Subject: Joint motor for light wrists and sensor heads

We supply motion parts to machine builders, who fit them into camera mounts, lidar heads and small robot wrists. They ask us for a brushless servo joint motor with its drive and position sensing inside, so that a bus lead is all they connect. It must turn slowly and smoothly, endlessly both ways, with no play felt when it reverses.

We need 0.25 N m continuously up to 160 rpm, 0.35 N m at peak and 675 rpm unloaded, from a nominal 16 V (range 6 to 20 V), drawing 17.6 W at rated load. That holds 0.5 kg on a 50 mm arm. The output face must also bear 140 N sideways. Position must be absolute within a turn, to 15 bits. Commands come over RS485, and our technicians want a separate set-up plug. The arms are light, so they may drop when the power is cut.

Please stay within 44 mm diameter, 37 mm length and 135 g. The rear bolts flat to a metal frame with four M2.5 screws, 8 mm deep, on a 20 mm square, so leads must leave at the side. The bus address must be settable before mounting, without opening the unit. The customer's arm takes four M3 screws on a 20 mm circle, reaching 3 mm in, round an 8.1 H7 pilot bore. Use is indoors, dry, at 5 to 40 °C.

We expect to take 2,000 a year and aim to pay about €75 each. We know you as a small precision-machining shop with its own assembly bench. You told us that your moulds open in one straight pull, without slides, and that two people put the units together by hand.

The designer's answer:

**What the joint must do**

The arm asks for 0.5 × 9.81 × 0.05 = 0.245 N m, which is the continuous rating. The hard case is holding that torque almost at standstill, when all the power taken turns to heat and nothing moves air. The second case is 140 N across the output face, which overhangs the bearings. The third is smoothness, since 15 bits make steps of 360/32,768 = 0.011°.

**No gears, and the rotor outside**

A small fast motor with a gearbox would need less copper. But a quarter of a degree of backlash is already 23 sensor steps, and the gears add cost. I drive the load directly, with no brake, since the arm may drop.

That makes the air gap's radius valuable. An inner rotor in the full 44 mm, with 7.3 mm of tooth and 1.2 mm of yoke around it, has its gap at 22 − 8.5 = 13.5 mm at best. With the rotor outside, a 39.6 mm motor has it at 17.6 mm. The inner rotor would lose (17.6/13.5)² = 1.7 times the heat for the same torque and winding. The outer rotor wins.

**Twenty-six poles, for a thin ring**

Half of each pole's flux runs round the steel ring behind the magnets. With 3.2 mm magnets, about 0.9 T and a 0.8 mm wall, that is 1.6 × 0.9/0.8 = 1.8 T, near the steel's limit. Fourteen poles at the same coverage need 5.9 mm magnets and a 1.5 mm wall, about 13 g more, a tenth of the whole mass limit. Twenty-four teeth against 26 poles also give 312 small cogging steps a turn, against 84 for 12 teeth and 14 poles.

Each phase has eight coils of 34 turns in series. A mean turn is about 38 mm, so a phase has 10.3 m of 0.26 mm copper: 0.0172 × 10.3/0.0531 = 3.3 Ω. I estimate 0.18 N m per ampere of phase peak, still to be tested. Rated torque then takes 1.4 A and loses 1.5 × 1.4² × 3.3 = 9.7 W. Forty turns of 0.23 mm copper would need a 17.1 V supply for 675 rpm. With copper at 80 °C they would also need 10.3 V a phase for the peak torque, where 16 V gives only 9.2 V.

The core is 75 sheets of 0.2 mm electrical steel, 15 mm high. At 150,000 sheets a year a progressive die pays. The air gap is 0.25 mm.

**Getting the heat out**

The core is bonded on an aluminium tube that is one piece with the base. Heat goes down the tube, across the floor and through four posts and the cover's thin floor into the customer's frame. A moulded base would save machining but block this path. At 2,000 a year a casting would still need every seat machined, so base, cover and cap are cut from 6061-T6 bar and anodised.

**Two bearings in one straight bore**

One large thin-section bearing could carry the output, but two standard 10 × 15 × 4 mm ball bearings cost less. Their centres lie 13.6 mm apart, and the output face stands 6.6 mm beyond the front one. At 140 N the front bearing sees 140 × 20.2/13.6 = 208 N and the rear one 68 N. Flanges stop them at the tube's ends, so the bore needs no inner shoulder and both seats come from one chucking.

The hollow shaft is turned in one with the output cap. At the front bearing it bends under 140 × 6.6 = 924 N mm. A tube of 9.98 over 8.1 mm has a section modulus of 55 mm³, so the stress is 17 MPa.

A wave washer takes out the bearings' play. Squeezed by 0.25 mm at 65 N/mm, it gives 16 N. The screw that holds the rotor in also carries the sensor magnet and presses this washer. Its collar stops on the shaft's end, so the tightening force stays out of the balls.

**Drive and sensing behind the motor**

A round board lies in the base. The magnet turns 0.75 mm above an angle chip in the board's middle, which gives an absolute angle without a coded disc. A plastic-bonded magnet should give the chip about 44 mT, inside its 30 to 70; this is to be tested.

The posts pass through holes in the board. The frame's screws clamp the 0.8 mm cover floor against the posts' shoulders, so the board carries no mounting load. The bus and set-up sockets open at a flat on the side, clear of the frame. The bus socket has two 2 A contacts for each pole of the supply. The address switch shows through a window in the rear face.

**Wires that two people can manage**

Each phase is one unbroken wire from its pin to the star point. Loose leads soldered to the board would have to be undone at every repair. Instead, three phase ends and two thermistor leads go to five pins in a moulded plug, which passes through the base's floor. The board's socket slides onto them. No wire crosses the turning joint.

The moulded pieces are PA6-GF30, shaped to leave a mould in one straight pull. A cage with 26 ribs spaces the magnets, so nobody has to set them by eye.

**Building and opening it**

1. Bond the core, add the end insulators, wind, fit the plug and varnish.
2. Stick the insulating film on the base's floor, and bond the stator onto the tube. A flat clocks it.
3. Press in the bearings from both ends.
4. Press the ring onto the cap, add the cage and bond in the magnets. Lower this rotor in a guided fixture, against the magnets' pull.
5. Screw in the magnet holder with washer and shim, plug in the board, and close the cover.

For service, with the motor off its frame, two screws free the cover and four the board, with no unsoldering.

**Check against the brief**

- Diameter 39.6 mm and length 33 mm: met.
- Mass: met. The design mass is 113 g; a rough sum of the pieces gives 123 g, also under 135 g.
- 675 rpm at 16 V: not shown yet. A phase gets 16/√3 = 9.2 V against 0.119 V s/rad, which gives about 740 rpm. At 675 rpm it takes 70.7 × 0.119 = 8.4 V. That leaves under a tenth on an estimated constant, so the trial motor must prove it; if it is too slow, the coils need fewer turns.
- 0.25 N m at 160 rpm: met in voltage by calculation at 16 V, also with copper at 80 °C: 4.1 Ω × 1.4 A + 2.0 V = 7.7 V a phase. Whether it can be held continuously depends on the heat test below.
- 0.35 N m peak: met by calculation at 16 V, with copper at 80 °C, from standstill to about 90 rpm. It takes 0.35/0.179 = 1.96 A, which needs 4.1 × 1.96 = 8.0 V at standstill. The drive is laid out for this current, and its motor contacts bear 3 A each. A trial motor must show that the wire goes into the slots, where neighbouring coils come within 0.08 mm of each other, and that it gives the estimated 0.18 N m per ampere, since the voltage for 675 rpm is enough by only a tenth.
- 6 to 20 V: to be tested with the finished board, whose transistors bear 40 V. At 6 V a phase gets 3.5 V, which holds only 0.19 N m with cold copper. The rated torque at 160 rpm needs 7.7 × √3 = 13.3 V with warm copper, so below that it is missed. The buyer is still to be asked whether it is wanted there; if so, the board needs a step-up converter.
- 17.6 W: not shown yet. With copper at 80 °C the motor takes 12.1 + 4.2 = 16.3 W and the board's 3.3 V supply adds 0.3 W, 16.6 W before the losses of transistors, shunts and converter, which are to be added. Even without them, this holds only if the trial motor reaches its torque per ampere to within 4%. If the total is too high, the core must be longer, for which the 37 mm leave room.
- Continuous heat: to be tested on a metal frame. The copper runs at 0.99 A rms/0.0531 mm² = 19 A/mm², which is high; held still at the worst angle, one phase carries the full 1.4 A, or 26 A/mm². On a poor mount the controller turns the current down by what the thermistor reads. This lies between two coils of phase V, so when the motor holds still, U or W can be hotter than it shows. The controller's limit must allow for that, and is to be set in the same test, with each phase in turn at the full 1.4 A.
- 140 N sideways: shaft and tube meet it, at 17 and 12 MPa; even three times that at a notch stays under the fatigue strength of 6061-T6, about 95 MPa. The base's 1.4 mm floor between tube and posts is to be tested, and the bearings' 208 N is to be confirmed on their data sheet.
- No play: met in turning, as there are no gears, and along the shaft up to a 16 N pull. Beyond that the rotor lifts by up to 0.15 mm, until the washer is flat. A stiffer washer would load the small bearings more, so the buyer must first say whether stronger pulls occur. Sideways, the rear journal has 0.02 mm of play in its race; what is felt of it under side load is to be tested.
- 15 bits: met in resolution by the chip; accuracy to be tested after calibration, and so is smooth running at low speed.
- RS485 and the set-up link: to be tested with the finished board, whose controller and transistors are not drawn. A layout must first show that the whole drive fits on it. Set-up socket, side exit, address setting, pilot bore and both bolt patterns: met.
- Endless turning: met. Dry indoor use: met, with a plain labyrinth and no seals; heat at 40 °C belongs to the test above.
- €75 at 2,000 a year: not costed; prices of the pieces and bench hours must be added up before release. Direct drive, standard bearings, stamped sheets, bar-turned housings and the single-chip sensor serve it.

design.py (build123d, millimetres) builds the pieces and their assembly, and ends with product, the parts list, where each made piece names the folder of its shop programs. Its other words: bodies: what moves as one, the first standing still; joins: how the copies of a body hold; joints: a tree, each at 0 in the pose drawn; flexible: thin and springy; cables: drawn only; order: each copy with the way it comes from, and how far; show: about six seconds of the product at work; stands: false if it is held, hung or bolted down; mounted: what a wall, door or bench holds; in_place: wound, tied or threaded where it sits; carries: the load of its use; yearly: how many are made in a year; spec: the ratings, loads, sizes and flows of such a product; drives: what moves each axis; tools: tool points with their payload.

FILE: design.py
from math import cos, radians, sin, sqrt, tan

from build123d import *


# Each piece has its z along the motor's axis. A name that ends in _AT is a level, measured from the rear face.

# Outside
BODY_D = 39.6
BODY_UNDER = 0.025
COVER_T, BAND_L, RUNNING_GAP, RING_L, CAP_T = 3.2, 7.3, 0.5, 19.5, 2.5
BAND_END_AT = COVER_T + BAND_L
RING_AT = BAND_END_AT + RUNNING_GAP
CAP_AT = RING_AT + RING_L
LENGTH = CAP_AT + CAP_T
BODY_R = BODY_D / 2
EDGE, LEAD_IN = 0.1, 0.3  # broken edge at a seam; chamfer where a piece goes in

# Output face: 4 x M3 on a 20 circle round a pilot bore of 8.1 H7
FACE_D, BEVEL_H = 35.6, 0.7
OUTPUT_PCD, OUTPUT_THREAD, OUTPUT_SINK_D, OUTPUT_ANGLE = 20, 3, 3.2, 45
BORE_D, BORE_CHAMFER = 8.1, 0.5
BORE_DEPTH = 16.4
# The holes are blind, so that no screw reaches the stator. Screws go in 2.5 to 3 and take 0.8 N m, under half of what strips them
OUTPUT_DEPTH, OUTPUT_PITCH, OUTPUT_FLOOR = 3, 0.5, 0.5
OUTPUT_DRILLED = OUTPUT_DEPTH + 1.5 * OUTPUT_PITCH
SEAM_CHAMFER = 0.25  # the ring's edge against the cap

# Rear face: 4 x M2.5, 8 deep, on a 20 square
MOUNT_PITCH, MOUNT_THREAD, MOUNT_DEPTH = 20, 2.5, 8
POST_D, NOSE_D, NOSE_CHAMFER, NOSE_HOLE_D = 5, 3.6, 0.2, 3.7
NOSE_AT = 0.1  # the noses stay below the rear face, so that the frame's screws clamp the cover onto the posts' shoulders
COVER_SCREW_PITCH, COVER_THREAD, COVER_SCREW_L, COVER_BOSS_D = 34, 2, 5, 5.8
COVER_CLEAR_D, COVER_CBORE_D, COVER_CBORE_DEPTH = 2.2, 4.1, 2.1
COVER_FLOOR, COVER_CHAMFER = 0.8, 0.5
WINDOW_W, WINDOW_L, WINDOW_Y, WINDOW_R = 6, 7, 8.4, 0.8
FLAT_Y, FLAT_END_AT, FLAT_SLOPE, PORT_W = 18.4, 8.7, 30, 10.8

# Stator
SLOTS, SHEETS, SHEET_T, STACK_AT = 24, 75, 0.2, 12.6
STACK_L = SHEETS * SHEET_T
STACK_END_AT = STACK_AT + STACK_L
STATOR_D, STATOR_BORE, YOKE_D, KEY_FLAT = 35, 18, 20.4, 8.6
TOOTH_W, TOOTH_END, SHOE_T, SLOT_MOUTH, SHEET_CORNER_R = 1.3, 16.7, 0.45, 1.4, 0.15
SLOT_COAT = 0.1  # epoxy on the flanks of the teeth
INSULATOR_RISE, INSULATOR_H, INSULATOR_D, INSULATOR_BORE, INSULATOR_HUB_D = 0.2, 0.8, 34, 19.4, 24
SPOKE_W = TOOTH_W + 2 * SLOT_COAT
PEG_R, PEG_D, PEG_L = 11.2, 1.56, 1.5  # three pegs in the bare roots of three slots, with 0.03 of play a side
NOTCH_W, NOTCH_DEPTH, NOTCH_ANGLE = 1.6, 0.95, 30
WIRE_D, COPPER_D = 0.28, 0.26  # over the enamel, and under it
WIRE_PITCH, LAYER_STEP, LAYER_TURNS, COIL_START = 0.364, 0.3, (12, 11, 11), 12.35
LAYER_Y = [(SPOKE_W + WIRE_D) / 2 + k * LAYER_STEP for k in range(len(LAYER_TURNS))]
COIL_SIDE, COIL_STRAIGHT = LAYER_Y[-1] + WIRE_D / 2, STACK_L + 2 * INSULATOR_RISE
# The wire's 68 straight legs as (along, beside) the tooth: from the root outward, back in as far as the slot is wide, and out again
LAYER_FROM = [sum((-1) ** k * (2 * turns - 1) for k, turns in enumerate(LAYER_TURNS[:layer])) for layer in range(len(LAYER_TURNS))]  # in half pitches
COIL_LEGS = [((LAYER_FROM[layer] + (-1) ** layer * k) * WIRE_PITCH / 2, (-1) ** k * LAYER_Y[layer]) for layer, turns in enumerate(LAYER_TURNS) for k in range(2 * turns)]
TOOTH_ANGLES = [(k + 0.5) * 360 / SLOTS for k in range(SLOTS)]

# Rotor
POLES, AIR_GAP, MAGNET_W, GLUE_LINE = 26, 0.25, 3.2, 0.03
RING_BORE, RING_PRESS, RING_MOUTH = 38, 0.04, 0.2
CAGE_D, CAGE_BORE, CAGE_T, CAGE_SLOT_W, RIB_TIP, RIB_TIP_L = 37.84, 35.6, 0.8, 3.28, 0.15, 0.6
CAGE_DRAFT = 0.14  # a side, over the ribs' length: half a degree
SPIGOT_BORE, SPIGOT_AT = 35.8, STACK_END_AT + CAGE_T
PAD_D, PAD_CHAMFER, WEB_T = 26, 1.5, 1.3  # the pad that holds the threads dips inside the coil ends; outside it the cap is thinned
PAD_AT = LENGTH - OUTPUT_DRILLED - OUTPUT_FLOOR

# Winding: one unbroken wire a phase, from its pin over eight teeth to the star point
SERIES = ((3, 2, 1, 0, 12, 13, 14, 15), (4, 5, 6, 7, 16, 17, 18, 19), (8, 9, 10, 11, 23, 22, 21, 20))  # teeth of U, V and W
HANDS = [1 if tooth * 360 / SLOTS * POLES / 2 // 60 % 2 else -1 for tooth in range(SLOTS)]  # 1 for a coil, -1 for a reverse coil
TAILS_AT, LEAD_BEND_R, CROSSOVER_R = STACK_AT - INSULATOR_RISE, 0.8, 10.95
LEAD_AT, RUN_STEP = 9.95, 0.55  # leads and crossovers pass one step under the links from coil to coil

# Two flanged bearings F6700ZZ, back to back in one straight bore, and the shaft
SHAFT_D, BEARING_D, BEARING_W, FLANGE_D, FLANGE_T, INNER_RACE_D, OUTER_RACE_BORE = 10, 15, 4, 16.5, 0.8, 11.6, 13.7
REAR_FLANGE_AT, TUBE_END_AT = 11.6, SPIGOT_AT - FLANGE_T  # the faces that the flanges lie on
REAR_BEARING_AT, FRONT_BEARING_AT = REAR_FLANGE_AT - FLANGE_T, SPIGOT_AT - BEARING_W
SHAFT_SHOULDER_D, SHAFT_WAIST_D, SHAFT_END_AT = 11.4, 9.8, REAR_BEARING_AT + 0.5
JOURNAL_D = SHAFT_D - 0.02  # slides through both bearings, so that no fitting force goes through the balls
SHOULDER_R = 0.1  # the largest fillet that the bearing's corner clears (ISO 15), so that the race lies on the shoulder

# Preload: the wave washer, 65 N a mm, is squeezed by 0.25 and gives 16 N; 10 microns of thermal growth change that by 0.7 N.
# The shim is picked in steps of 0.05 to give the fitted height. A pull over 16 N lifts the rotor by 0.15 at most, until the washer lies flat
SHIM_D, SHIM_T, WASHER_BORE = 13, 0.2, 10.1
WAVE_D, WAVE_T, WAVES, WAVE_FREE, WAVE_FITTED = 13, 0.2, 3, 0.6, 0.35
WAVE_AT = REAR_BEARING_AT - SHIM_T - WAVE_FITTED

# Encoder magnet and its holder, which is also the screw that keeps the rotor in
SENSOR_D, SENSOR_T, SENSOR_POCKET_D, SENSOR_AT = 6, 2.5, 6.05, 6.7
HOLDER_D, HOLDER_AF, HOLDER_FLANGE_D, HOLDER_FLANGE_T, HOLDER_COLLAR_D = 9, 8, 13.4, 1, 9.9
PILOT_D, PILOT_L, PILOT_DEPTH, PILOT_PLAY = 7.5, 1.2, 1.6, 0.03
HOLDER_THREAD, HOLDER_PITCH, HOLDER_THREAD_L, HOLDER_NECK_D, HOLDER_NECK_L = 7, 0.5, 3, 6.3, 0.8
HOLDER_FLANGE_AT, HOLDER_NECK_AT = WAVE_AT - HOLDER_FLANGE_T, SHAFT_END_AT + PILOT_L
HOLDER_THREAD_AT = HOLDER_NECK_AT + HOLDER_NECK_L
HOLDER_END_AT = HOLDER_THREAD_AT + HOLDER_THREAD_L

# Inside of the base
ROOM_D, SHELF_X, POCKET_R = 36.6, 12.8, 1.6
FLOOR_AT, FLOOR_END_AT = 7.8, 9.2
LIP_D, LIP_BORE, LIP_END_AT = 37.2, 35.6, 11.5
TUBE_D, TUBE_FLAT = STATOR_BORE - 2 * GLUE_LINE, KEY_FLAT - GLUE_LINE
STACK_SEAT_D, RELIEF_W, RELIEF_DEPTH = 19.2, 0.6, 0.15
ENTRY_D, BEARING_PRESS = 16.8, 0.01
SEAT_D = BEARING_D - BEARING_PRESS  # 15 N6
MOUNT_DRILLED, COVER_DRILLED, BOARD_DRILLED = 8.7, 8.3, 8.3  # levels at which the blind holes end
LINER_T, LINER_PLAY = 0.125, 0.2

# The stator's plug: U, V, two thermistor pins and W, at the 2.0 pitch of a strip socket
PIN_D, PIN_L, PIN_PITCH, PIN_Y, PIN_AT = 0.5, 5.5, 2, 16.1, 4.7
PLUG_W, PLUG_Y, PLUG_R, PLUG_AT, PLUG_PLAY = 10.6, 13.8, 17.6, 7.4, 0.1
CARRIER_AT, CARRIER_WALL, ARM_W, ARM_LAP, LUG_PLAY = 9.45, 0.8, 3, 0.8, 0.1
CARRIER_END_AT = STACK_AT - INSULATOR_H

# Driver board
BOARD_D, BOARD_T, BOARD_PLAY, TAB_Y, TAB_CORNER_R = 36, 1, 0.2, 18.3, 0.5
BOARD_SEAT_AT = COVER_T + BOARD_T
BOARD_SCREW_X, BOARD_SCREW_Y, BOARD_THREAD, BOARD_SCREW_L, BOARD_HOLE_D = 14.7, 5.8, 1.6, 4, 1.8
PIN_PAD_HOLE, SOCKET_TAIL_L = 0.8, 2.2
UART_MOUTH_Y = 17.8
MOTOR_SOCKET = (10, 2, 2.8)  # strip socket with turned contacts, five ways at 2.0
BUS_SOCKET = (8, 5.4, 3.2)  # Molex Pico-Clasp, six ways at 1.0; its mouth lies at the end of the tab
UART_SOCKET = (6.6, 5.5, 1.85)  # Molex PanelMate, three ways at 1.25
SWITCH = (5.4, 6.4, 2.3)  # half-pitch slide switch, four ways at 1.27
ENCODER = (3.9, 4.9, 1.75)  # SO-8
THERMISTOR, THERMISTOR_TOOTH = (1.2, 0.6, 3), 6
SPLICE, SPLICE_TOOTH = (1.2, 0.6, 4), 17
BEAD_X = 15.4  # both lie in a slot, where it is wide

ON_FLOOR = (Align.CENTER, Align.CENTER, Align.MIN)


def polar(radius, angle):
    return radius * cos(radians(angle)), radius * sin(radians(angle))


POSTS = [(sx * MOUNT_PITCH / 2, sy * MOUNT_PITCH / 2) for sx, sy in ((1, 1), (-1, 1), (-1, -1), (1, -1))]
COVER_SCREWS = [(sx * COVER_SCREW_PITCH / 2, 0) for sx in (1, -1)]
BOARD_SCREWS = [(sx * BOARD_SCREW_X, sy * BOARD_SCREW_Y) for sx, sy in ((1, 1), (-1, 1), (-1, -1), (1, -1))]
OUTPUT_HOLES = [polar(OUTPUT_PCD / 2, OUTPUT_ANGLE + 90 * k) for k in range(4)]
PINS = [(k * PIN_PITCH, PIN_Y) for k in (2, 1, 0, -1, -2)]
PHASE_PINS, SENSE_PINS = [PINS[0], PINS[1], PINS[4]], PINS[2:4]

# One winding slot about the x axis, from its root along the flank of the tooth and out through its mouth
SLOT_SIDE = [tuple(Vector(along, -TOOTH_W / 2).rotate(Axis.Z, TOOTH_ANGLES[0]))[:2] for along in (sqrt(YOKE_D ** 2 - TOOTH_W ** 2) / 2, TOOTH_END)]
SLOT_SIDE += [(STATOR_D / 2 - SHOE_T, SLOT_MOUTH / 2), (STATOR_D / 2 + 0.4, SLOT_MOUTH / 2)]
SHEET_SLOT = [(x, -y) for x, y in SLOT_SIDE] + SLOT_SIDE[::-1]


def round_corners(sketch, radius):
    """Rounds the outward corners of an outline, as a cutter of that radius leaves a pocket."""
    return offset(offset(sketch, -radius, mode=Mode.PRIVATE), radius, mode=Mode.PRIVATE)


def room_outline():
    """The room for the board, alike in base and cover: round, less the two screw bosses, and open at the flat."""
    with BuildSketch(mode=Mode.PRIVATE) as room:
        Circle(ROOM_D / 2)
        with Locations(*COVER_SCREWS):
            Circle(COVER_BOSS_D / 2, mode=Mode.SUBTRACT)
        Rectangle(PORT_W, BODY_D * 0.6, align=(Align.CENTER, Align.MAX))
    return round_corners(room.sketch, POCKET_R)


def pocket_outline():
    """The pocket under the board, between the two shelves and the webs that tie the posts to the wall."""
    with BuildSketch(mode=Mode.PRIVATE) as pocket:
        Circle(ROOM_D / 2)
        Rectangle(2 * SHELF_X, BODY_D, mode=Mode.INTERSECT)
        with PolarLocations(MOUNT_PITCH / sqrt(2) + POST_D, 4, 45):
            SlotCenterToCenter(2 * POST_D, POST_D, mode=Mode.SUBTRACT)
        Rectangle(PORT_W, BODY_D * 0.6, align=(Align.CENTER, Align.MAX))
    return round_corners(pocket.sketch, POCKET_R)


def plug_outline(play=0):
    """The stator's plug, or with play its window; the arc on one side keys it."""
    with BuildSketch(mode=Mode.PRIVATE) as plug:
        Circle(PLUG_R + play)
        with Locations((0, PLUG_Y - play)):
            Rectangle(PLUG_W + 2 * play, PLUG_R, align=(Align.CENTER, Align.MIN), mode=Mode.INTERSECT)
        fillet(plug.vertices(), POCKET_R - PLUG_PLAY + play)
    return plug.sketch


def liner_outline():
    with BuildSketch(mode=Mode.PRIVATE) as liner:
        Circle(LIP_BORE / 2 - LINER_PLAY)
        Circle(STACK_SEAT_D / 2 + LINER_PLAY, mode=Mode.SUBTRACT)
        with Locations((0, PLUG_Y - PLUG_PLAY - LINER_PLAY)):
            RectangleRounded(PLUG_W + 2 * (PLUG_PLAY + LINER_PLAY), PLUG_R, POCKET_R, align=(Align.CENTER, Align.MIN), mode=Mode.SUBTRACT)
    return liner.sketch


def cover_outline():
    with BuildSketch(mode=Mode.PRIVATE) as outline:
        Circle(BODY_R)
        with Locations((0, -FLAT_Y)):
            Rectangle(BODY_D, BODY_D, align=(Align.CENTER, Align.MIN), mode=Mode.INTERSECT)
    return outline.sketch


def sheet_bore_outline():
    """The core's bore; its flat carries the torque into the tube and clocks the leads."""
    with BuildSketch(mode=Mode.PRIVATE) as bore:
        Circle(STATOR_BORE / 2)
        with Locations((0, -KEY_FLAT)):
            Rectangle(STATOR_D, STATOR_D, align=(Align.CENTER, Align.MIN), mode=Mode.INTERSECT)
    return bore.sketch


def board_outline():
    with BuildSketch(mode=Mode.PRIVATE) as board:
        Circle(BOARD_D / 2)
        with Locations(*COVER_SCREWS):
            Circle(COVER_BOSS_D / 2 + BOARD_PLAY, mode=Mode.SUBTRACT)
        Rectangle(PORT_W - 2 * BOARD_PLAY, TAB_Y, align=(Align.CENTER, Align.MAX))
        fillet(board.vertices().filter_by_position(Axis.Y, -COVER_BOSS_D, COVER_BOSS_D), POCKET_R)
        fillet(board.vertices().filter_by_position(Axis.Y, -BODY_R, -MOUNT_PITCH / 2), TAB_CORNER_R)
        with Locations(*POSTS):
            Circle(POST_D / 2 + BOARD_PLAY, mode=Mode.SUBTRACT)
    return board.sketch


# Turned contours, as (radius, level)
BASE_TUBE = [(TUBE_D / 2 - LEAD_IN, TUBE_END_AT), (TUBE_D / 2, TUBE_END_AT - LEAD_IN), (TUBE_D / 2, STACK_AT), (STACK_SEAT_D / 2, STACK_AT), (STACK_SEAT_D / 2, LIP_END_AT)]
BASE_BAND = [(LIP_D / 2 - LEAD_IN, LIP_END_AT), (LIP_D / 2, LIP_END_AT - LEAD_IN), (LIP_D / 2, BAND_END_AT), (BODY_R - EDGE, BAND_END_AT), (BODY_R, BAND_END_AT - EDGE)]
BASE_SEAM = [(BODY_R - EDGE, COVER_T), (BODY_R, COVER_T + EDGE)]
BASE_BORE = [(SEAT_D / 2 + LEAD_IN, TUBE_END_AT), (SEAT_D / 2, TUBE_END_AT - LEAD_IN), (SEAT_D / 2, REAR_FLANGE_AT + LEAD_IN), (SEAT_D / 2 + LEAD_IN, REAR_FLANGE_AT)]
WAIST_FROM, WAIST_TO = REAR_BEARING_AT + BEARING_W + 0.5, FRONT_BEARING_AT - 0.5
CAP_SHAFT = [(JOURNAL_D / 2 - LEAD_IN, SHAFT_END_AT), (JOURNAL_D / 2, SHAFT_END_AT + LEAD_IN), (JOURNAL_D / 2, WAIST_FROM), (SHAFT_WAIST_D / 2, WAIST_FROM + LEAD_IN),
             (SHAFT_WAIST_D / 2, WAIST_TO - LEAD_IN), (JOURNAL_D / 2, WAIST_TO), (JOURNAL_D / 2, SPIGOT_AT), (SHAFT_SHOULDER_D / 2, SPIGOT_AT)]
CAP_HOLLOW = [(SHAFT_SHOULDER_D / 2, PAD_AT), (PAD_D / 2 - PAD_CHAMFER, PAD_AT), (PAD_D / 2, PAD_AT + PAD_CHAMFER), (PAD_D / 2, LENGTH - WEB_T),
              (SPIGOT_BORE / 2, LENGTH - WEB_T), (SPIGOT_BORE / 2, SPIGOT_AT)]
SPIGOT_R = (RING_BORE + RING_PRESS) / 2
CAP_SPIGOT = [(SPIGOT_R - LEAD_IN, SPIGOT_AT), (SPIGOT_R, SPIGOT_AT + LEAD_IN), (SPIGOT_R, CAP_AT), (BODY_R - EDGE, CAP_AT), (BODY_R, CAP_AT + EDGE)]
CAP_BEVEL = [(FACE_D / 2, LENGTH), (BODY_R, LENGTH - BEVEL_H)]
CAP_BORE = [(BORE_D / 2 + BORE_CHAMFER, LENGTH), (BORE_D / 2, LENGTH - BORE_CHAMFER), (BORE_D / 2, LENGTH - BORE_DEPTH), (HOLDER_THREAD / 2, LENGTH - BORE_DEPTH)]
CAP_SOCKET = [(PILOT_D / 2 + LEAD_IN, SHAFT_END_AT), (PILOT_D / 2, SHAFT_END_AT + LEAD_IN), (PILOT_D / 2, SHAFT_END_AT + PILOT_DEPTH),
              (HOLDER_THREAD / 2, SHAFT_END_AT + PILOT_DEPTH + (PILOT_D - HOLDER_THREAD) / 2)]
HOLDER_SHANK = [(HOLDER_THREAD / 2 - LEAD_IN, HOLDER_END_AT), (HOLDER_THREAD / 2, HOLDER_END_AT - LEAD_IN), (HOLDER_THREAD / 2, HOLDER_THREAD_AT)]
HOLDER_NECK = [(HOLDER_NECK_D / 2, HOLDER_THREAD_AT), (HOLDER_NECK_D / 2, HOLDER_NECK_AT)]
HOLDER_STEPS = [((PILOT_D - PILOT_PLAY) / 2 - LEAD_IN, HOLDER_NECK_AT), ((PILOT_D - PILOT_PLAY) / 2, HOLDER_NECK_AT - LEAD_IN), ((PILOT_D - PILOT_PLAY) / 2, SHAFT_END_AT),
                (HOLDER_COLLAR_D / 2 - EDGE, SHAFT_END_AT), (HOLDER_COLLAR_D / 2, SHAFT_END_AT - EDGE), (HOLDER_COLLAR_D / 2, WAVE_AT), (HOLDER_FLANGE_D / 2, WAVE_AT)]
HOLDER_HEAD = [(HOLDER_D / 2 - LEAD_IN, SENSOR_AT), (HOLDER_D / 2, SENSOR_AT + LEAD_IN), (HOLDER_D / 2, HOLDER_FLANGE_AT), (HOLDER_FLANGE_D / 2, HOLDER_FLANGE_AT)]
HOLDER_POCKET = [(SENSOR_POCKET_D / 2 + LEAD_IN, SENSOR_AT), (SENSOR_POCKET_D / 2, SENSOR_AT + LEAD_IN), (SENSOR_POCKET_D / 2, SENSOR_AT + SENSOR_T)]


def make_base():
    """Fixed housing with the bearing tube and four mounting posts; z = 0 at the motor's rear face."""
    with BuildPart() as base:
        with BuildSketch(Plane.XZ):
            Polygon(*BASE_TUBE, *BASE_BAND, *BASE_SEAM[::-1], (ENTRY_D / 2, COVER_T), (ENTRY_D / 2, REAR_FLANGE_AT), *BASE_BORE[::-1], align=None)
            with Locations((STACK_SEAT_D / 2, FLOOR_END_AT)):  # trough for the coil ends and leads
                Rectangle((LIP_BORE - STACK_SEAT_D) / 2, LIP_END_AT - FLOOR_END_AT, align=Align.MIN, mode=Mode.SUBTRACT)
            with Locations((TUBE_D / 2 - RELIEF_DEPTH, STACK_AT)):  # relief, so that the core seats on its shoulder
                Rectangle(1, RELIEF_W, align=Align.MIN, mode=Mode.SUBTRACT)
        revolve(axis=Axis.Z)
        with Locations((0, -TUBE_FLAT, STACK_AT)):  # drive flat for the core
            Box(TUBE_D, 1, TUBE_END_AT, align=(Align.CENTER, Align.MAX, Align.MIN), mode=Mode.SUBTRACT)
        extrude(room_outline(), BOARD_SEAT_AT, dir=(0, 0, 1), mode=Mode.SUBTRACT)
        extrude(pocket_outline(), FLOOR_AT, dir=(0, 0, 1), mode=Mode.SUBTRACT)
        with BuildSketch(Plane.YZ):  # the flat at the sockets runs out on a slope
            Polygon((-FLAT_Y, 0), (-FLAT_Y, FLAT_END_AT), (-FLAT_Y - 2, FLAT_END_AT + 2 * tan(radians(FLAT_SLOPE))), (-FLAT_Y - 2, 0), align=None)
        extrude(amount=BODY_R, both=True, mode=Mode.SUBTRACT)
        for diameter, level in ((NOSE_D, NOSE_AT), (POST_D, COVER_FLOOR)):
            with Locations(*POSTS), Locations((0, 0, level)):
                Cylinder(diameter / 2, BOARD_SEAT_AT - level, align=ON_FLOOR)
        chamfer(base.edges().group_by(Axis.Z)[0], NOSE_CHAMFER)
        with Locations(*POSTS):
            Cylinder(MOUNT_THREAD / 2, MOUNT_DRILLED, align=ON_FLOOR, mode=Mode.SUBTRACT)
        with Locations(*COVER_SCREWS):
            Cylinder(COVER_THREAD / 2, COVER_DRILLED, align=ON_FLOOR, mode=Mode.SUBTRACT)
        with Locations(*BOARD_SCREWS):
            Cylinder(BOARD_THREAD / 2, BOARD_DRILLED, align=ON_FLOOR, mode=Mode.SUBTRACT)
        extrude(plug_outline(PLUG_PLAY), FLOOR_END_AT, dir=(0, 0, 1), mode=Mode.SUBTRACT)
    return base.part


def make_rear_cover():
    """Closes the board's room; the posts' noses locate it and their shoulders back it. z = 0 at the rear face."""
    with BuildPart() as cover:
        extrude(cover_outline(), COVER_T)
        chamfer(cover.edges().group_by(Axis.Z)[0], COVER_CHAMFER)
        extrude(Pos(0, 0, COVER_FLOOR) * room_outline(), COVER_T, dir=(0, 0, 1), mode=Mode.SUBTRACT)
        with BuildSketch():
            with Locations((0, WINDOW_Y)):
                RectangleRounded(WINDOW_W, WINDOW_L, WINDOW_R)
            with Locations(*POSTS):
                Circle(NOSE_HOLE_D / 2)
        extrude(amount=COVER_FLOOR, mode=Mode.SUBTRACT)
        with Locations(Plane.XY.reverse()), Locations(*COVER_SCREWS):
            CounterBoreHole(COVER_CLEAR_D / 2, COVER_CBORE_D / 2, COVER_CBORE_DEPTH)
    return cover.part


def make_rotor_cap():
    """Output flange and hollow shaft in one; z = 0 at the output face."""
    with BuildPart() as cap:
        with BuildSketch(Plane.XZ), Locations((0, -LENGTH)):
            Polygon(*CAP_SHAFT, *CAP_HOLLOW, *CAP_SPIGOT, *CAP_BEVEL[::-1], *CAP_BORE, *CAP_SOCKET[::-1], align=None)
        revolve(axis=Axis.Z)
        with Locations(*OUTPUT_HOLES):
            CounterSinkHole(OUTPUT_THREAD / 2, OUTPUT_SINK_D / 2, OUTPUT_DEPTH, 90)
            Hole((OUTPUT_THREAD - OUTPUT_PITCH) / 2, OUTPUT_DRILLED)
    return cap.part


def make_rotor_ring():
    """Steel yoke of the magnets; z = 0 at the running gap."""
    with BuildPart() as ring:
        with BuildSketch():
            Circle(BODY_R)
            Circle(RING_BORE / 2, mode=Mode.SUBTRACT)
        extrude(amount=RING_L)
        inner, outer = ring.edges().filter_by(GeomType.CIRCLE).group_by(SortBy.RADIUS)
        chamfer(inner, RING_MOUTH)
        chamfer(outer.sort_by(Axis.Z)[0], EDGE)
        chamfer(outer.sort_by(Axis.Z)[-1], SEAM_CHAMFER)
    return ring.part


def make_magnet_cage():
    """A ring with a rib between each two magnets over their whole length; the pointed ribs lead them in. z = 0 against the cap's spigot."""
    height = CAGE_T + STACK_L
    with BuildPart() as slot:
        with BuildSketch(Plane.YZ.offset(CAGE_BORE / 2 - 1)):
            flank = [(CAGE_SLOT_W / 2, CAGE_T), (CAGE_SLOT_W / 2 + CAGE_DRAFT, height - RIB_TIP_L), (CAGE_SLOT_W / 2 + CAGE_DRAFT + RIB_TIP, height)]
            Polygon(*flank, *[(-y, z) for y, z in flank[::-1]], align=None)
        extrude(amount=3)
    with BuildPart() as cage:
        with BuildSketch(Plane.XZ):
            Polygon((CAGE_BORE / 2, 0), (CAGE_D / 2, 0), (CAGE_D / 2 - CAGE_DRAFT, height), (CAGE_BORE / 2 + CAGE_DRAFT, height), align=None)
        revolve(axis=Axis.Z)
        with PolarLocations(0, POLES):
            add(slot.part, mode=Mode.SUBTRACT)
    return cage.part


def make_core_sheet():
    with BuildSketch() as slot:
        Polygon(*SHEET_SLOT, align=None)
        fillet(slot.vertices(), SHEET_CORNER_R)
    with BuildPart() as sheet:
        with BuildSketch():
            Circle(STATOR_D / 2)
            add(sheet_bore_outline(), mode=Mode.SUBTRACT)
            with PolarLocations(0, SLOTS):
                add(slot.sketch, mode=Mode.SUBTRACT)
        extrude(amount=SHEET_T)
    return sheet.part


def make_end_insulator():
    """A round-backed spoke on the end of each tooth carries the wire over the sharp steel. Three pegs centre and clock it in the slots,
    and three notches take the lugs of the plug carrier; z = 0 against the core."""
    spoke_from = INSULATOR_HUB_D / 2 - 0.15
    with BuildPart() as spoke:
        with BuildSketch(Plane.YZ.offset(spoke_from)):
            SlotCenterToCenter(2 * INSULATOR_RISE, SPOKE_W, rotation=90)
            split(bisect_by=Plane.ZX)
        extrude(amount=INSULATOR_D / 2 - spoke_from)
    with BuildPart() as insulator:
        Cylinder(INSULATOR_HUB_D / 2, INSULATOR_H, align=ON_FLOOR)
        Hole(INSULATOR_BORE / 2)
        with PolarLocations(INSULATOR_BORE / 2, 3, NOTCH_ANGLE):
            Box(2 * NOTCH_DEPTH, NOTCH_W, INSULATOR_H, align=ON_FLOOR, mode=Mode.SUBTRACT)
        with PolarLocations(0, SLOTS, TOOTH_ANGLES[0]):
            add(spoke.part)
        with PolarLocations(PEG_R, 3):
            Cylinder(PEG_D / 2, PEG_L, align=(Align.CENTER, Align.CENTER, Align.MAX))
        chamfer(insulator.edges().group_by(Axis.Z)[0], LEAD_IN)
    return insulator.part


def coil_legs(hand):
    return [(along, hand * beside) for along, beside in COIL_LEGS]


def make_coil(hand=1):
    """Thirty-four turns in three layers round one tooth, which points along x; both ends of the wire point to the rear."""
    legs = coil_legs(hand)
    with BuildPart() as coil:
        with BuildLine() as wire:
            for k, (leg, following) in enumerate(zip(legs, legs[1:] + [None])):
                up = (-1) ** k * COIL_STRAIGHT / 2
                Line((*leg, -up), (*leg, up))
                if following:
                    TangentArc((*leg, up), (*following, up), tangent=(0, 0, up))
        with BuildSketch(Plane.XY.offset(-COIL_STRAIGHT / 2)), Locations(legs[0]):
            Circle(WIRE_D / 2)
        sweep(path=wire.wire())
    return coil.part


def make_reverse_coil():
    """The coil's mirror image, wound the other way round."""
    return make_coil(hand=-1)


def make_plug_carrier():
    """A collar that keeps the crossovers off the base, with an arm to the plug, which is moulded round the five pins; z = 0 at the collar's rear end."""
    collar_h = CARRIER_END_AT - CARRIER_AT
    with BuildPart() as carrier:
        extrude(plug_outline(), CARRIER_AT - PLUG_AT, dir=(0, 0, -1))
        chamfer(carrier.edges().group_by(Axis.Z)[0], LEAD_IN)
        Box(ARM_W, PLUG_Y + ARM_LAP, CARRIER_WALL, align=(Align.CENTER, Align.MIN, Align.MIN))
        Cylinder(INSULATOR_BORE / 2 + CARRIER_WALL, collar_h, align=ON_FLOOR)
        with BuildSketch(Plane.XY.offset(collar_h)):
            with PolarLocations(INSULATOR_BORE / 2, 3, NOTCH_ANGLE):
                Rectangle(3 * CARRIER_WALL, NOTCH_W - LUG_PLAY)
            Circle(INSULATOR_BORE / 2 + CARRIER_WALL, mode=Mode.INTERSECT)
        extrude(amount=INSULATOR_H - LUG_PLAY)
        Hole(INSULATOR_BORE / 2)
        chamfer(carrier.edges().group_by(Axis.Z)[-1].filter_by(GeomType.LINE), LEAD_IN)
        with Locations(*PINS):
            Hole(PIN_D / 2)
    return carrier.part


def make_floor_liner():
    """Self-adhesive film between the wiring and the base's floor."""
    with BuildPart() as liner:
        extrude(liner_outline(), LINER_T, dir=(0, 0, 1))
    return liner.part


def make_magnet_holder():
    """Brass screw, M7 x 0.5, that centres the encoder's magnet. It is tightened to 0.6 N m with its collar on the shaft's end,
    so that only the wave washer's force goes through the balls; z = 0 at its open end."""
    with BuildPart() as holder:
        with BuildSketch(Plane.XZ), Locations((0, -SENSOR_AT)):
            Polygon((0, HOLDER_END_AT), *HOLDER_SHANK, *HOLDER_NECK, *HOLDER_STEPS, *HOLDER_HEAD[::-1], *HOLDER_POCKET, (0, SENSOR_AT + SENSOR_T), align=None)
        revolve(axis=Axis.Z)
        with BuildSketch():  # flats for a nut driver
            Circle(HOLDER_FLANGE_D / 2)
            RegularPolygon(HOLDER_AF / 2, 6, major_radius=False, mode=Mode.SUBTRACT)
        extrude(amount=HOLDER_FLANGE_AT - SENSOR_AT, mode=Mode.SUBTRACT)
    return holder.part


def make_driver_board():
    """The bare board; z = 0 at its cover side."""
    with BuildPart() as board:
        extrude(board_outline(), BOARD_T, dir=(0, 0, 1))
        with Locations(*BOARD_SCREWS):
            Hole(BOARD_HOLE_D / 2)
        with Locations(*PINS):
            Hole(PIN_PAD_HOLE / 2)
    return board.part


# Bought pieces


def make_rotor_magnet():
    """A ground arc, about the motor's axis."""
    with BuildPart() as magnet:
        with BuildSketch():
            Circle(RING_BORE / 2 - GLUE_LINE)
            Circle(STATOR_D / 2 + AIR_GAP, mode=Mode.SUBTRACT)
            Rectangle(BODY_R, MAGNET_W, align=(Align.MIN, Align.CENTER), mode=Mode.INTERSECT)
        extrude(amount=STACK_L)
    return magnet.part


def make_sensor_magnet():
    with BuildPart() as magnet:
        Cylinder(SENSOR_D / 2, SENSOR_T, align=ON_FLOOR)
        chamfer(magnet.edges().filter_by(GeomType.CIRCLE), 0.2)
    return magnet.part


def make_inner_race():
    with BuildPart() as race:
        Cylinder(INNER_RACE_D / 2, BEARING_W, align=ON_FLOOR)
        Hole(SHAFT_D / 2)
        chamfer(race.edges().filter_by(GeomType.CIRCLE).group_by(SortBy.RADIUS)[0], 0.15)
    return race.part


def make_outer_race():
    """With its flange, at z = 0, and its two shields, which lie 0.2 below the faces."""
    with BuildPart() as race:
        Cylinder(BEARING_D / 2, BEARING_W, align=ON_FLOOR)
        chamfer(race.edges().sort_by(Axis.Z)[-1], 0.15)
        Cylinder(FLANGE_D / 2, FLANGE_T, align=ON_FLOOR)
        Hole(INNER_RACE_D / 2 + 0.05)
        with Locations((0, 0, 0), (0, 0, BEARING_W)):
            Cylinder(OUTER_RACE_BORE / 2, 0.4, mode=Mode.SUBTRACT)
    return race.part


def make_shim():
    with BuildPart() as shim:
        Cylinder(SHIM_D / 2, SHIM_T, align=ON_FLOOR)
        Hole(WASHER_BORE / 2)
    return shim.part


def make_wave_washer():
    """At its free height, with z = 0 midway; fitted, its crests are pressed in by the holder's flange and the shim."""
    rise, facets = (WAVE_FREE - WAVE_T) / 2, 12 * WAVES
    with BuildPart() as washer:
        for half in (0, 1):
            for k in range(half * facets // 2, (half + 1) * facets // 2 + 1):
                angle = k * 360 / facets
                with BuildSketch(Plane.XZ.rotated((0, 0, angle))), Locations(((WAVE_D + WASHER_BORE) / 4, rise * cos(radians(WAVES * angle)))):
                    Rectangle((WAVE_D - WASHER_BORE) / 2, WAVE_T)
            loft()
    return washer.part


def make_terminal_pin():
    with BuildPart() as pin:
        Cylinder(PIN_D / 2, PIN_L, align=ON_FLOOR)
        chamfer(pin.edges().filter_by(GeomType.CIRCLE), 0.15)
    return pin.part


def make_motor_socket():
    """Each contact has a funnel that leads its pin in, and a tail through the board."""
    with BuildPart() as socket:
        Box(*MOTOR_SOCKET, align=ON_FLOOR)
        with GridLocations(PIN_PITCH, 0, len(PINS), 1):
            Cylinder(PIN_D / 2, SOCKET_TAIL_L, align=(Align.CENTER, Align.CENTER, Align.MAX))
            with Locations((0, 0, MOTOR_SOCKET[2])):
                CounterSinkHole(PIN_D / 2, PIN_D / 2 + 0.4, MOTOR_SOCKET[2] - EDGE, 90)
    return socket.part


def make_cover_screw():
    """ISO 4762 M2."""
    with BuildPart() as screw:
        Cylinder(1.9, 2, align=ON_FLOOR)
        Cylinder(COVER_THREAD / 2, COVER_SCREW_L, align=(Align.CENTER, Align.CENTER, Align.MAX))
        levels = screw.edges().filter_by(GeomType.CIRCLE).group_by(Axis.Z)
        chamfer(levels[0] + levels[-1], 0.2)
        with BuildSketch(Plane.XY.offset(0.9)):
            RegularPolygon(0.75, 6, major_radius=False)
        extrude(amount=2, mode=Mode.SUBTRACT)
    return screw.part


def make_board_screw():
    """ISO 7045 M1.6."""
    with BuildPart() as screw:
        Cylinder(1.6, 1.3, align=ON_FLOOR)
        fillet(screw.edges().sort_by(Axis.Z)[-1], 0.6)
        Cylinder(BOARD_THREAD / 2, BOARD_SCREW_L, align=(Align.CENTER, Align.CENTER, Align.MAX))
        chamfer(screw.edges().sort_by(Axis.Z)[0], 0.2)
        with BuildSketch(Plane.XY.offset(0.55)):
            Rectangle(1.7, 0.4)
            Rectangle(0.4, 1.7)
        extrude(amount=1, mode=Mode.SUBTRACT)
    return screw.part


def make_socket(size, ways, pitch):
    """A keyed side-entry socket; its mouth lies at y = 0 and looks along -y."""
    width, depth, height = size
    mouth_w, forward = (ways + 0.5) * pitch, (Align.CENTER, Align.MIN, Align.CENTER)
    with BuildPart() as socket:
        Box(width, depth, height, align=(Align.CENTER, Align.MIN, Align.MIN))
        with Locations((0, 0, height / 2)):
            Box(mouth_w, 3, height - 0.8, align=forward, mode=Mode.SUBTRACT)
        with Locations((0, 0, height * 0.6)):
            Box(mouth_w + 0.7, 3, 0.5, align=forward, mode=Mode.SUBTRACT)  # key grooves
            with Locations((0, 1, 0)), GridLocations(pitch, 0, ways, 1):
                Box(0.25, 2, 0.4, align=forward)
    return socket.part


def make_bus_socket():
    return make_socket(BUS_SOCKET, 6, 1)


def make_uart_socket():
    return make_socket(UART_SOCKET, 3, 1.25)


def make_address_switch():
    with BuildPart() as switch:
        Box(*SWITCH, align=ON_FLOOR)
        with Locations((0, 0, SWITCH[2] - 0.5)), GridLocations(0, 1.27, 1, 4):
            Box(2.6, 0.8, 0.5, align=ON_FLOOR, mode=Mode.SUBTRACT)
            with Locations((-0.8, 0)):
                Box(1, 0.8, 0.5, align=ON_FLOOR)
    return switch.part


def make_encoder_chip():
    with BuildPart() as chip:
        Box(*ENCODER, align=ON_FLOOR)
        chamfer(chip.edges().group_by(Axis.Z)[-1], 0.2)
        with GridLocations(0, 1.27, 1, 4):
            Box(6, 0.4, 0.25, align=ON_FLOOR)
    return chip.part


def make_bead(size):
    """A small rounded body that lies with its flat side, at y = 0, against a coil."""
    with BuildPart() as bead:
        Box(*size, align=(Align.CENTER, Align.MIN, Align.MIN))
        fillet(bead.edges(), 0.15)
    return bead.part


def make_thermistor():
    return make_bead(THERMISTOR)


def make_star_splice():
    return make_bead(SPLICE)


MOTOR = Location(Plane((0, 0, BODY_R), x_dir=(0, 0, 1), z_dir=(1, 0, 0)))


def at(level, x=0, y=0, turn=0):
    return MOTOR * Rot(0, 0, turn) * Pos(x, y, level)


def point(x, y, level):
    return [round(v, 3) for v in at(level, x, y).position]

OVER = Rot(0, 180, 0)

if __name__ == "__main__":
    sheet, coil, reverse_coil, insulator, magnet = make_core_sheet(), make_coil(), make_reverse_coil(), make_end_insulator(), make_rotor_magnet()
    outer_race, inner_race, cover_screw, board_screw, pin = make_outer_race(), make_inner_race(), make_cover_screw(), make_board_screw(), make_terminal_pin()
    assembly = Compound(children=[
        at(0) * make_base(),  # Base-1
        at(0) * make_rear_cover(),  # Rear cover-1
        *[at(COVER_CBORE_DEPTH, x, y) * OVER * cover_screw for x, y in COVER_SCREWS],  # Cover screw
        at(FLOOR_END_AT) * make_floor_liner(),  # Floor liner-1
        *[at(STACK_AT + k * SHEET_T) * sheet for k in range(SHEETS)],  # Core sheet
        at(STACK_AT) * OVER * insulator,  # End insulator-1
        at(STACK_END_AT) * insulator,  # End insulator-2
        *[at(STACK_AT + STACK_L / 2, COIL_START, turn=angle) * coil for angle, hand in zip(TOOTH_ANGLES, HANDS) if hand > 0],  # Coil
        *[at(STACK_AT + STACK_L / 2, COIL_START, turn=angle) * reverse_coil for angle, hand in zip(TOOTH_ANGLES, HANDS) if hand < 0],  # Reverse coil
        at(STACK_AT, BEAD_X, COIL_SIDE, TOOTH_ANGLES[THERMISTOR_TOOTH]) * make_thermistor(),  # Thermistor-1
        at(STACK_AT, BEAD_X, COIL_SIDE, TOOTH_ANGLES[SPLICE_TOOTH]) * make_star_splice(),  # Star splice-1
        at(CARRIER_AT) * make_plug_carrier(),  # Plug carrier-1
        *[at(PIN_AT, x, y) * pin for x, y in PINS],  # Terminal pin
        at(REAR_BEARING_AT) * outer_race,  # Bearing outer race-1
        at(SPIGOT_AT) * OVER * outer_race,  # Bearing outer race-2
        *[at(level) * inner_race for level in (REAR_BEARING_AT, FRONT_BEARING_AT)],  # Bearing inner race
        at(LENGTH) * make_rotor_cap(),  # Rotor cap-1
        at(RING_AT) * make_rotor_ring(),  # Rotor ring-1
        at(SPIGOT_AT) * OVER * make_magnet_cage(),  # Magnet cage-1
        *[at(STACK_AT, turn=k * 360 / POLES) * magnet for k in range(0, POLES, 2)],  # North magnet
        *[at(STACK_AT, turn=k * 360 / POLES) * magnet for k in range(1, POLES, 2)],  # South magnet
        at(REAR_BEARING_AT - SHIM_T) * make_shim(),  # Preload shim-1
        at(WAVE_AT + WAVE_FITTED / 2) * make_wave_washer(),  # Wave washer-1
        at(SENSOR_AT) * make_magnet_holder(),  # Magnet holder-1
        at(SENSOR_AT) * make_sensor_magnet(),  # Sensor magnet-1
        at(COVER_T) * make_driver_board(),  # Driver board-1
        *[at(COVER_T, x, y) * OVER * board_screw for x, y in BOARD_SCREWS],  # Board screw
        at(BOARD_SEAT_AT) * make_encoder_chip(),  # Encoder chip-1
        at(BOARD_SEAT_AT, 0, PIN_Y) * make_motor_socket(),  # Motor socket-1
        at(BOARD_SEAT_AT, 0, -TAB_Y) * make_bus_socket(),  # Bus socket-1
        at(COVER_T, 0, -UART_MOUTH_Y) * OVER * make_uart_socket(),  # UART socket-1
        at(COVER_T, 0, WINDOW_Y) * OVER * make_address_switch(),  # Address switch-1
    ])


def copies(name, count):
    return [f"{name}-{k + 1}" for k in range(count)]


SHEET_NAMES, PIN_NAMES = copies("Core sheet", SHEETS), copies("Terminal pin", len(PINS))
COIL_NAMES = [f"{'Coil' if hand > 0 else 'Reverse coil'}-{HANDS[:tooth + 1].count(hand)}" for tooth, hand in enumerate(HANDS)]
MAGNET_NAMES = copies("North magnet", POLES // 2) + copies("South magnet", POLES // 2)
FRONT, REAR = [1, 0, 0], [-1, 0, 0]
ANODISED = "#56565e anodised aluminium"
# The press fit takes up part of the bearings' radial clearance, so they are of the wide class MC5, 13 to 20 microns
BEARING = "flanged ball bearing F6700ZZ 10 x 15 x 4, flange 16.5 x 0.8, radial clearance MC5"


def put(names, way, travel):
    return {"put": [names] if isinstance(names, str) else names, "from": way, "travel": travel}


def on_tooth(tooth, along, beside, level):
    return at(level, along, beside, TOOTH_ANGLES[tooth]).position


def tail(tooth, end, level):
    """The wire's way from a coil straight down to a level, at its start in the first layer or its finish in the last."""
    along, beside = coil_legs(HANDS[tooth])[{"start": 0, "finish": -1}[end]]
    return [on_tooth(tooth, COIL_START + along, beside, z) for z in (TAILS_AT, level)]


def bead_tail(tooth, aside):
    return [on_tooth(tooth, BEAD_X + aside, COIL_SIDE + THERMISTOR[1] / 2, z) for z in (STACK_AT, LEAD_AT)]


def lead(*corners, finish="copper"):
    """A wire that runs straight from corner to corner and is bent round each."""
    ways = [(end - start).normalized() for start, end in zip(corners, corners[1:])]
    places = [(corners[0], ways[0])]
    for corner, come, go in zip(corners[1:], ways, ways[1:]):
        reach = LEAD_BEND_R * tan(radians(come.get_angle(go)) / 2)
        places += [(corner - come * reach, come), (corner + go * reach, go)]
    places.append((corners[-1], ways[-1]))
    return {"d": WIRE_D, "finish": finish, "through": [["base", *([round(v, 3) for v in vector] for vector in place)] for place in places]}


def crossover(phase, tooth, following):
    """From a phase's first four teeth to its other four, round the carrier's collar; each phase has a level of its own there."""
    level = LEAD_AT + (2 - phase) * RUN_STEP
    onto = on_tooth(tooth + 1, CROSSOVER_R + 0.5, 0.8, LEAD_AT)
    round_collar = [on_tooth(k, CROSSOVER_R, 0, level) for k in range(tooth + 3, following)]
    return lead(*tail(tooth, "finish", LEAD_AT), onto, *round_collar, *tail(following, "start", level)[::-1])


def phase_leads(phase):
    """From its pin to the start of the first coil, from each finish to the next start, and from the last finish to the star point."""
    teeth, link_at = SERIES[phase], LEAD_AT + RUN_STEP
    leads = [lead(at(LEAD_AT, *PHASE_PINS[phase]).position, *tail(teeth[0], "start", LEAD_AT)[::-1])]
    for tooth, following in zip(teeth, teeth[1:]):
        neighbours = abs(following - tooth) == 1
        leads.append(lead(*tail(tooth, "finish", link_at), *tail(following, "start", link_at)[::-1]) if neighbours else crossover(phase, tooth, following))
    return leads + [lead(*tail(teeth[-1], "finish", LEAD_AT), *bead_tail(SPLICE_TOOTH, (0, 0.4, -0.4)[phase])[::-1])]


def thermistor_lead(k):
    return lead(*bead_tail(THERMISTOR_TOOTH, (-0.4, 0.4)[k]), at(LEAD_AT, *SENSE_PINS[k]).position, finish="black plastic")


product = {
    "name": "LK-TECH MS4015 V3 brushless servo joint motor",
    "yearly": 2000,
    "pieces": {
        "Base": {"folder": "base", "material": "aluminium 6061-T6", "finish": ANODISED},
        "Rear cover": {"folder": "rear_cover", "material": "aluminium 6061-T6", "finish": ANODISED},
        "Rotor cap": {"folder": "rotor_cap", "material": "aluminium 6061-T6", "finish": ANODISED,
                      "threads": [{"male": False, "d": HOLDER_THREAD, "pitch": HOLDER_PITCH, "from": [0, 0, CAP_SOCKET[-1][1] - LENGTH], "to": [0, 0, -BORE_DEPTH]}]},
        "Rotor ring": {"folder": "rotor_ring", "material": "mild steel S235", "finish": "#5c5c62 paint"},
        "Magnet cage": {"folder": "magnet_cage", "material": "PA6-GF30", "finish": "black plastic"},
        "Core sheet": {"folder": "core_sheet", "material": "electrical steel M270-35A", "finish": "steel"},
        "End insulator": {"folder": "end_insulator", "material": "PA6-GF30", "finish": "#2f7d55 plastic"},
        # Soft enamelled wire, flexible while it is wound and stiff once it is varnished; copper and enamel are one solid
        "Coil": {"folder": "coil", "material": "copper", "finish": "copper", "flexible": True},
        "Reverse coil": {"folder": "reverse_coil", "material": "copper", "finish": "copper", "flexible": True},
        "Plug carrier": {"folder": "plug_carrier", "material": "PA6-GF30", "finish": "black plastic"},
        "Floor liner": {"folder": "floor_liner", "material": "PET", "finish": "white plastic"},
        "Magnet holder": {"folder": "magnet_holder", "material": "brass C360", "finish": "brass",
                          "threads": [{"male": True, "d": HOLDER_THREAD, "pitch": HOLDER_PITCH, "from": [0, 0, HOLDER_THREAD_AT - SENSOR_AT], "to": [0, 0, HOLDER_END_AT - SENSOR_AT]}]},
        "Driver board": {"folder": "driver_board", "material": "FR4", "finish": "black plastic"},
        "North magnet": {"bought": "NdFeB N42SH arc magnet 15 x 3.2 x 1.2, north inward", "material": "NdFeB", "finish": "nickel", "grams": 0.44},
        "South magnet": {"bought": "NdFeB N42SH arc magnet 15 x 3.2 x 1.2, south inward", "material": "NdFeB", "finish": "nickel", "grams": 0.44},
        # 44 mT at the chip, which takes 30 to 70; a sintered disc would give 117
        "Sensor magnet": {"bought": "plastic-bonded NdFeB encoder magnet 6 x 2.5, diametral, Br 0.45 T", "material": "NdFeB", "finish": "black plastic", "grams": 0.33},
        "Bearing outer race": {"bought": BEARING, "material": "bearing steel 100Cr6", "finish": "steel", "grams": 1.4},
        "Bearing inner race": {"bought": BEARING, "material": "bearing steel 100Cr6", "finish": "steel", "grams": 0.7},
        "Preload shim": {"bought": "shim washer 10 x 13 x 0.2", "material": "stainless steel 304", "finish": "stainless steel", "grams": 0.08},
        "Wave washer": {"bought": "wave spring washer 10.1 x 13 x 0.2, 3 waves, free height 0.6", "material": "spring steel", "finish": "blackened steel", "grams": 0.08, "flexible": True},
        "Thermistor": {"bought": "NTC thermistor bead 10 k B3950", "material": "epoxy", "finish": "black plastic", "grams": 0.02},
        "Star splice": {"bought": "sleeved brass splice terminal for magnet wire, 3 A", "material": "brass", "finish": "white plastic", "grams": 0.03},
        "Terminal pin": {"bought": "gold-plated terminal pin 0.5 x 5.5, knurled at its middle, 3 A", "material": "phosphor bronze", "finish": "gold", "grams": 0.01},
        "Motor socket": {"bought": "strip socket, 5 ways at 2.0, 2.8 high, for pins of 0.5, 3 A a contact", "material": "PA6-GF30", "finish": "black plastic", "grams": 0.2},
        "Encoder chip": {"bought": "TLE5012B magnetic angle sensor, 15 bit, 3.3 V", "material": "epoxy", "finish": "black plastic", "grams": 0.08},
        "Bus socket": {"bought": "Molex 202396-0607 socket, 6 ways, 2 A a contact", "material": "PA6-GF30", "finish": "#e9e4d4 plastic", "grams": 0.12},
        "UART socket": {"bought": "Molex 53780-0370 socket, 3 ways, 1 A a contact", "material": "PA6-GF30", "finish": "#e9e4d4 plastic", "grams": 0.1},
        "Address switch": {"bought": "DIP switch CHS-04A, 4 ways, 6 V 0.1 A", "material": "PA6-GF30", "finish": "black plastic", "grams": 0.15},
        # All six screws go in with a weak thread locker, which is not among the joins
        "Cover screw": {"bought": f"ISO4762 M{COVER_THREAD}x{COVER_SCREW_L}"},
        "Board screw": {"bought": f"ISO7045 M{BOARD_THREAD}x{BOARD_SCREW_L}"},
    },
    "bodies": {
        "base": ["Base-1"],
        "rotor": ["Rotor cap-1", "Rotor ring-1", "Magnet cage-1", *MAGNET_NAMES, *copies("Bearing inner race", 2), "Preload shim-1", "Wave washer-1", "Magnet holder-1", "Sensor magnet-1"],
    },
    "joins": [
        *[[a, b, "glue"] for a, b in zip(SHEET_NAMES, SHEET_NAMES[1:])],  # their own varnish, cured hot under pressure; stacked to height, with a sheet more or less as the strip runs
        *[[name, "Base-1", "glue"] for name in SHEET_NAMES[4::10]],
        ["End insulator-1", SHEET_NAMES[0], "glue"],
        ["End insulator-2", SHEET_NAMES[-1], "glue"],
        *[[name, insulator, "glue"] for name in COIL_NAMES for insulator in copies("End insulator", 2)],  # the dip varnish
        ["Floor liner-1", "Base-1", "glue"],
        ["Plug carrier-1", "End insulator-1", "glue"],
        ["Plug carrier-1", "Base-1", "glue"],  # the plug is bonded in its window together with the core
        *[["Plug carrier-1", name, "overmould"] for name in PIN_NAMES],
        ["Thermistor-1", COIL_NAMES[THERMISTOR_TOOTH], "glue"],
        ["Star splice-1", COIL_NAMES[SPLICE_TOOTH], "glue"],
        *[[name, "Base-1", "press"] for name in copies("Bearing outer race", 2)],
        ["Bearing inner race-2", "Rotor cap-1", "glue"],  # a retaining compound that can be undone; the rear inner race stays free to follow the wave washer
        ["Rotor ring-1", "Rotor cap-1", "press"],
        ["Rotor ring-1", "Rotor cap-1", "glue"],  # the magnets' epoxy also runs into the seat
        ["Magnet cage-1", "Rotor cap-1", "glue"],
        *[[name, "Rotor ring-1", "glue"] for name in MAGNET_NAMES],
        ["Magnet holder-1", "Rotor cap-1", "glue"],  # thread locker, since the rotor turns both ways
        ["Sensor magnet-1", "Magnet holder-1", "glue"],
        *[[name, "Driver board-1", "solder"] for name in ("Encoder chip-1", "Motor socket-1", "Bus socket-1", "UART socket-1", "Address switch-1")],
    ],
    "joints": [{"name": "output", "type": "hinge", "on": "base", "moves": "rotor", "at": point(0, 0, LENGTH), "axis": FRONT}],
    "drives": [{"joint": "output", "by": ["Coil-1", "North magnet-1"], "rated": 0.25, "peak": 0.35, "speed": 675 * 6, "brake": False}],
    "tools": [{"on": "Rotor cap-1", "at": point(0, 0, LENGTH), "payload_kg": 0.5}],
    # Supply: 16 V (6 to 20 V) from the host at the bus socket, 1.1 A rated and under 1.75 A at peak torque, on two 2 A contacts a pole; the host fuses it.
    #   The surge diode clamps at 32.4 V, under the ratings of the capacitors (35 V), the transistors (40 V) and the converter (35 V at most).
    #   Three of the four bulk capacitors lie behind 0.22 ohms, so that a live 20 V lead rings to under 22 V when it is plugged in.
    #   Braking: the controller reads the rail, and from 21 V it closes the three low switches, so that the load's energy goes into the winding.
    # Logic: 3.3 V, 0.1 A, from the board's AP63203 step-down converter (2 A).
    # Gate drive: 15 V at most, 3 mA, from the supply through 330 ohms and a Zener diode.
    # Motor: U, V and W, 1.4 A at rated and 1.96 A at peak torque, from three half bridges (SiA4446DJ, 40 V, 13 A, gates rated 20 V; gate driver DRV8300; 30 milliohm shunts).
    #   Each phase's wire is wrapped and soldered on its pin before the stator is varnished; the pins plug into J3.1, J3.2 and J3.5 (3 A each). The star point is the splice.
    # Encoder: TLE5012B on the board, on 3.3 V, read by the controller's SPI; it has no cable.
    # Thermistor: two leads to the pins that plug into J3.3 and J3.4, read by the controller's ADC.
    #   The 10 W lost at rated torque leave by the tube and the posts into a metal frame; on a poorer mount the controller turns the current down.
    # Commands: RS485 at the bus socket, set-up at the UART socket. There is no brake and no stop input: the host stops it by command or cuts the supply.
    "cables": [*(wire for phase in range(3) for wire in phase_leads(phase)), thermistor_lead(0), thermistor_lead(1)],
    "order": [
        {"put": ["Base-1"]},
        put("Floor liner-1", FRONT, 22),
        {"group": "stator", "steps": [
            {"put": SHEET_NAMES[:1]},
            *[put(name, FRONT, 5) for name in SHEET_NAMES[1:]],
            put("End insulator-1", REAR, 5),
            put("End insulator-2", FRONT, 5),
            *[{"put": [COIL_NAMES[tooth]], "in_place": "wound"} for teeth in SERIES for tooth in teeth],
            put(["Thermistor-1", "Star splice-1"], REAR, 8),
            {"group": "plug", "steps": [{"put": ["Plug carrier-1"]}, put(PIN_NAMES, REAR, 8)]},  # they leave the mould as one
            put("@plug", REAR, 8),
        ]},
        put("@stator", FRONT, 25),
        put(["Bearing outer race-2", "Bearing inner race-2"], FRONT, 10),
        put(["Bearing outer race-1", "Bearing inner race-1"], REAR, 20),
        {"group": "bell", "steps": [{"put": ["Rotor cap-1"]}, put("Rotor ring-1", REAR, 25), put("Magnet cage-1", REAR, 22), *[put(name, REAR, 22) for name in MAGNET_NAMES]]},
        put("@bell", FRONT, 25),
        {"group": "sensor", "steps": [{"put": ["Magnet holder-1"]}, put("Sensor magnet-1", REAR, 6), put("Wave washer-1", FRONT, 8), put("Preload shim-1", FRONT, 8)]},
        put("@sensor", REAR, 18),
        {"group": "driver", "steps": [{"put": ["Driver board-1"]}, put(["Encoder chip-1", "Motor socket-1", "Bus socket-1"], FRONT, 5), put(["UART socket-1", "Address switch-1"], REAR, 5)]},
        put("@driver", REAR, 12),
        put(copies("Board screw", 4), REAR, 10),
        put("Rear cover-1", REAR, 8),
        put(copies("Cover screw", 2), REAR, 10),
    ],
    "show": [
        {"move": {"output": 90}, "seconds": 1},
        {"move": {"output": -45}, "seconds": 1},
        {"move": {"output": 0}, "seconds": 0.7},
        {"move": {"output": 720}, "seconds": 3.3, "steady": True},
    ],
    "carries": [{"on": ["Rotor cap-1"], "newtons": 140}],
    "stands": False,
    "mounted": ["Base-1"],
    "spec": {
        "size": [LENGTH, BODY_D, BODY_D], "grams": 113, "volts": 16, "watts": 17.6,
        "mates": [["Rotor cap-1", f"PCD {OUTPUT_PCD}"], ["Rotor cap-1", f"M{OUTPUT_THREAD}"], ["Base-1", f"holes {MOUNT_PITCH}"], ["Base-1", f"M{MOUNT_THREAD}"]],
        "loads": [{"joint": "output", "newton_metres": 0.35}],
    },
}
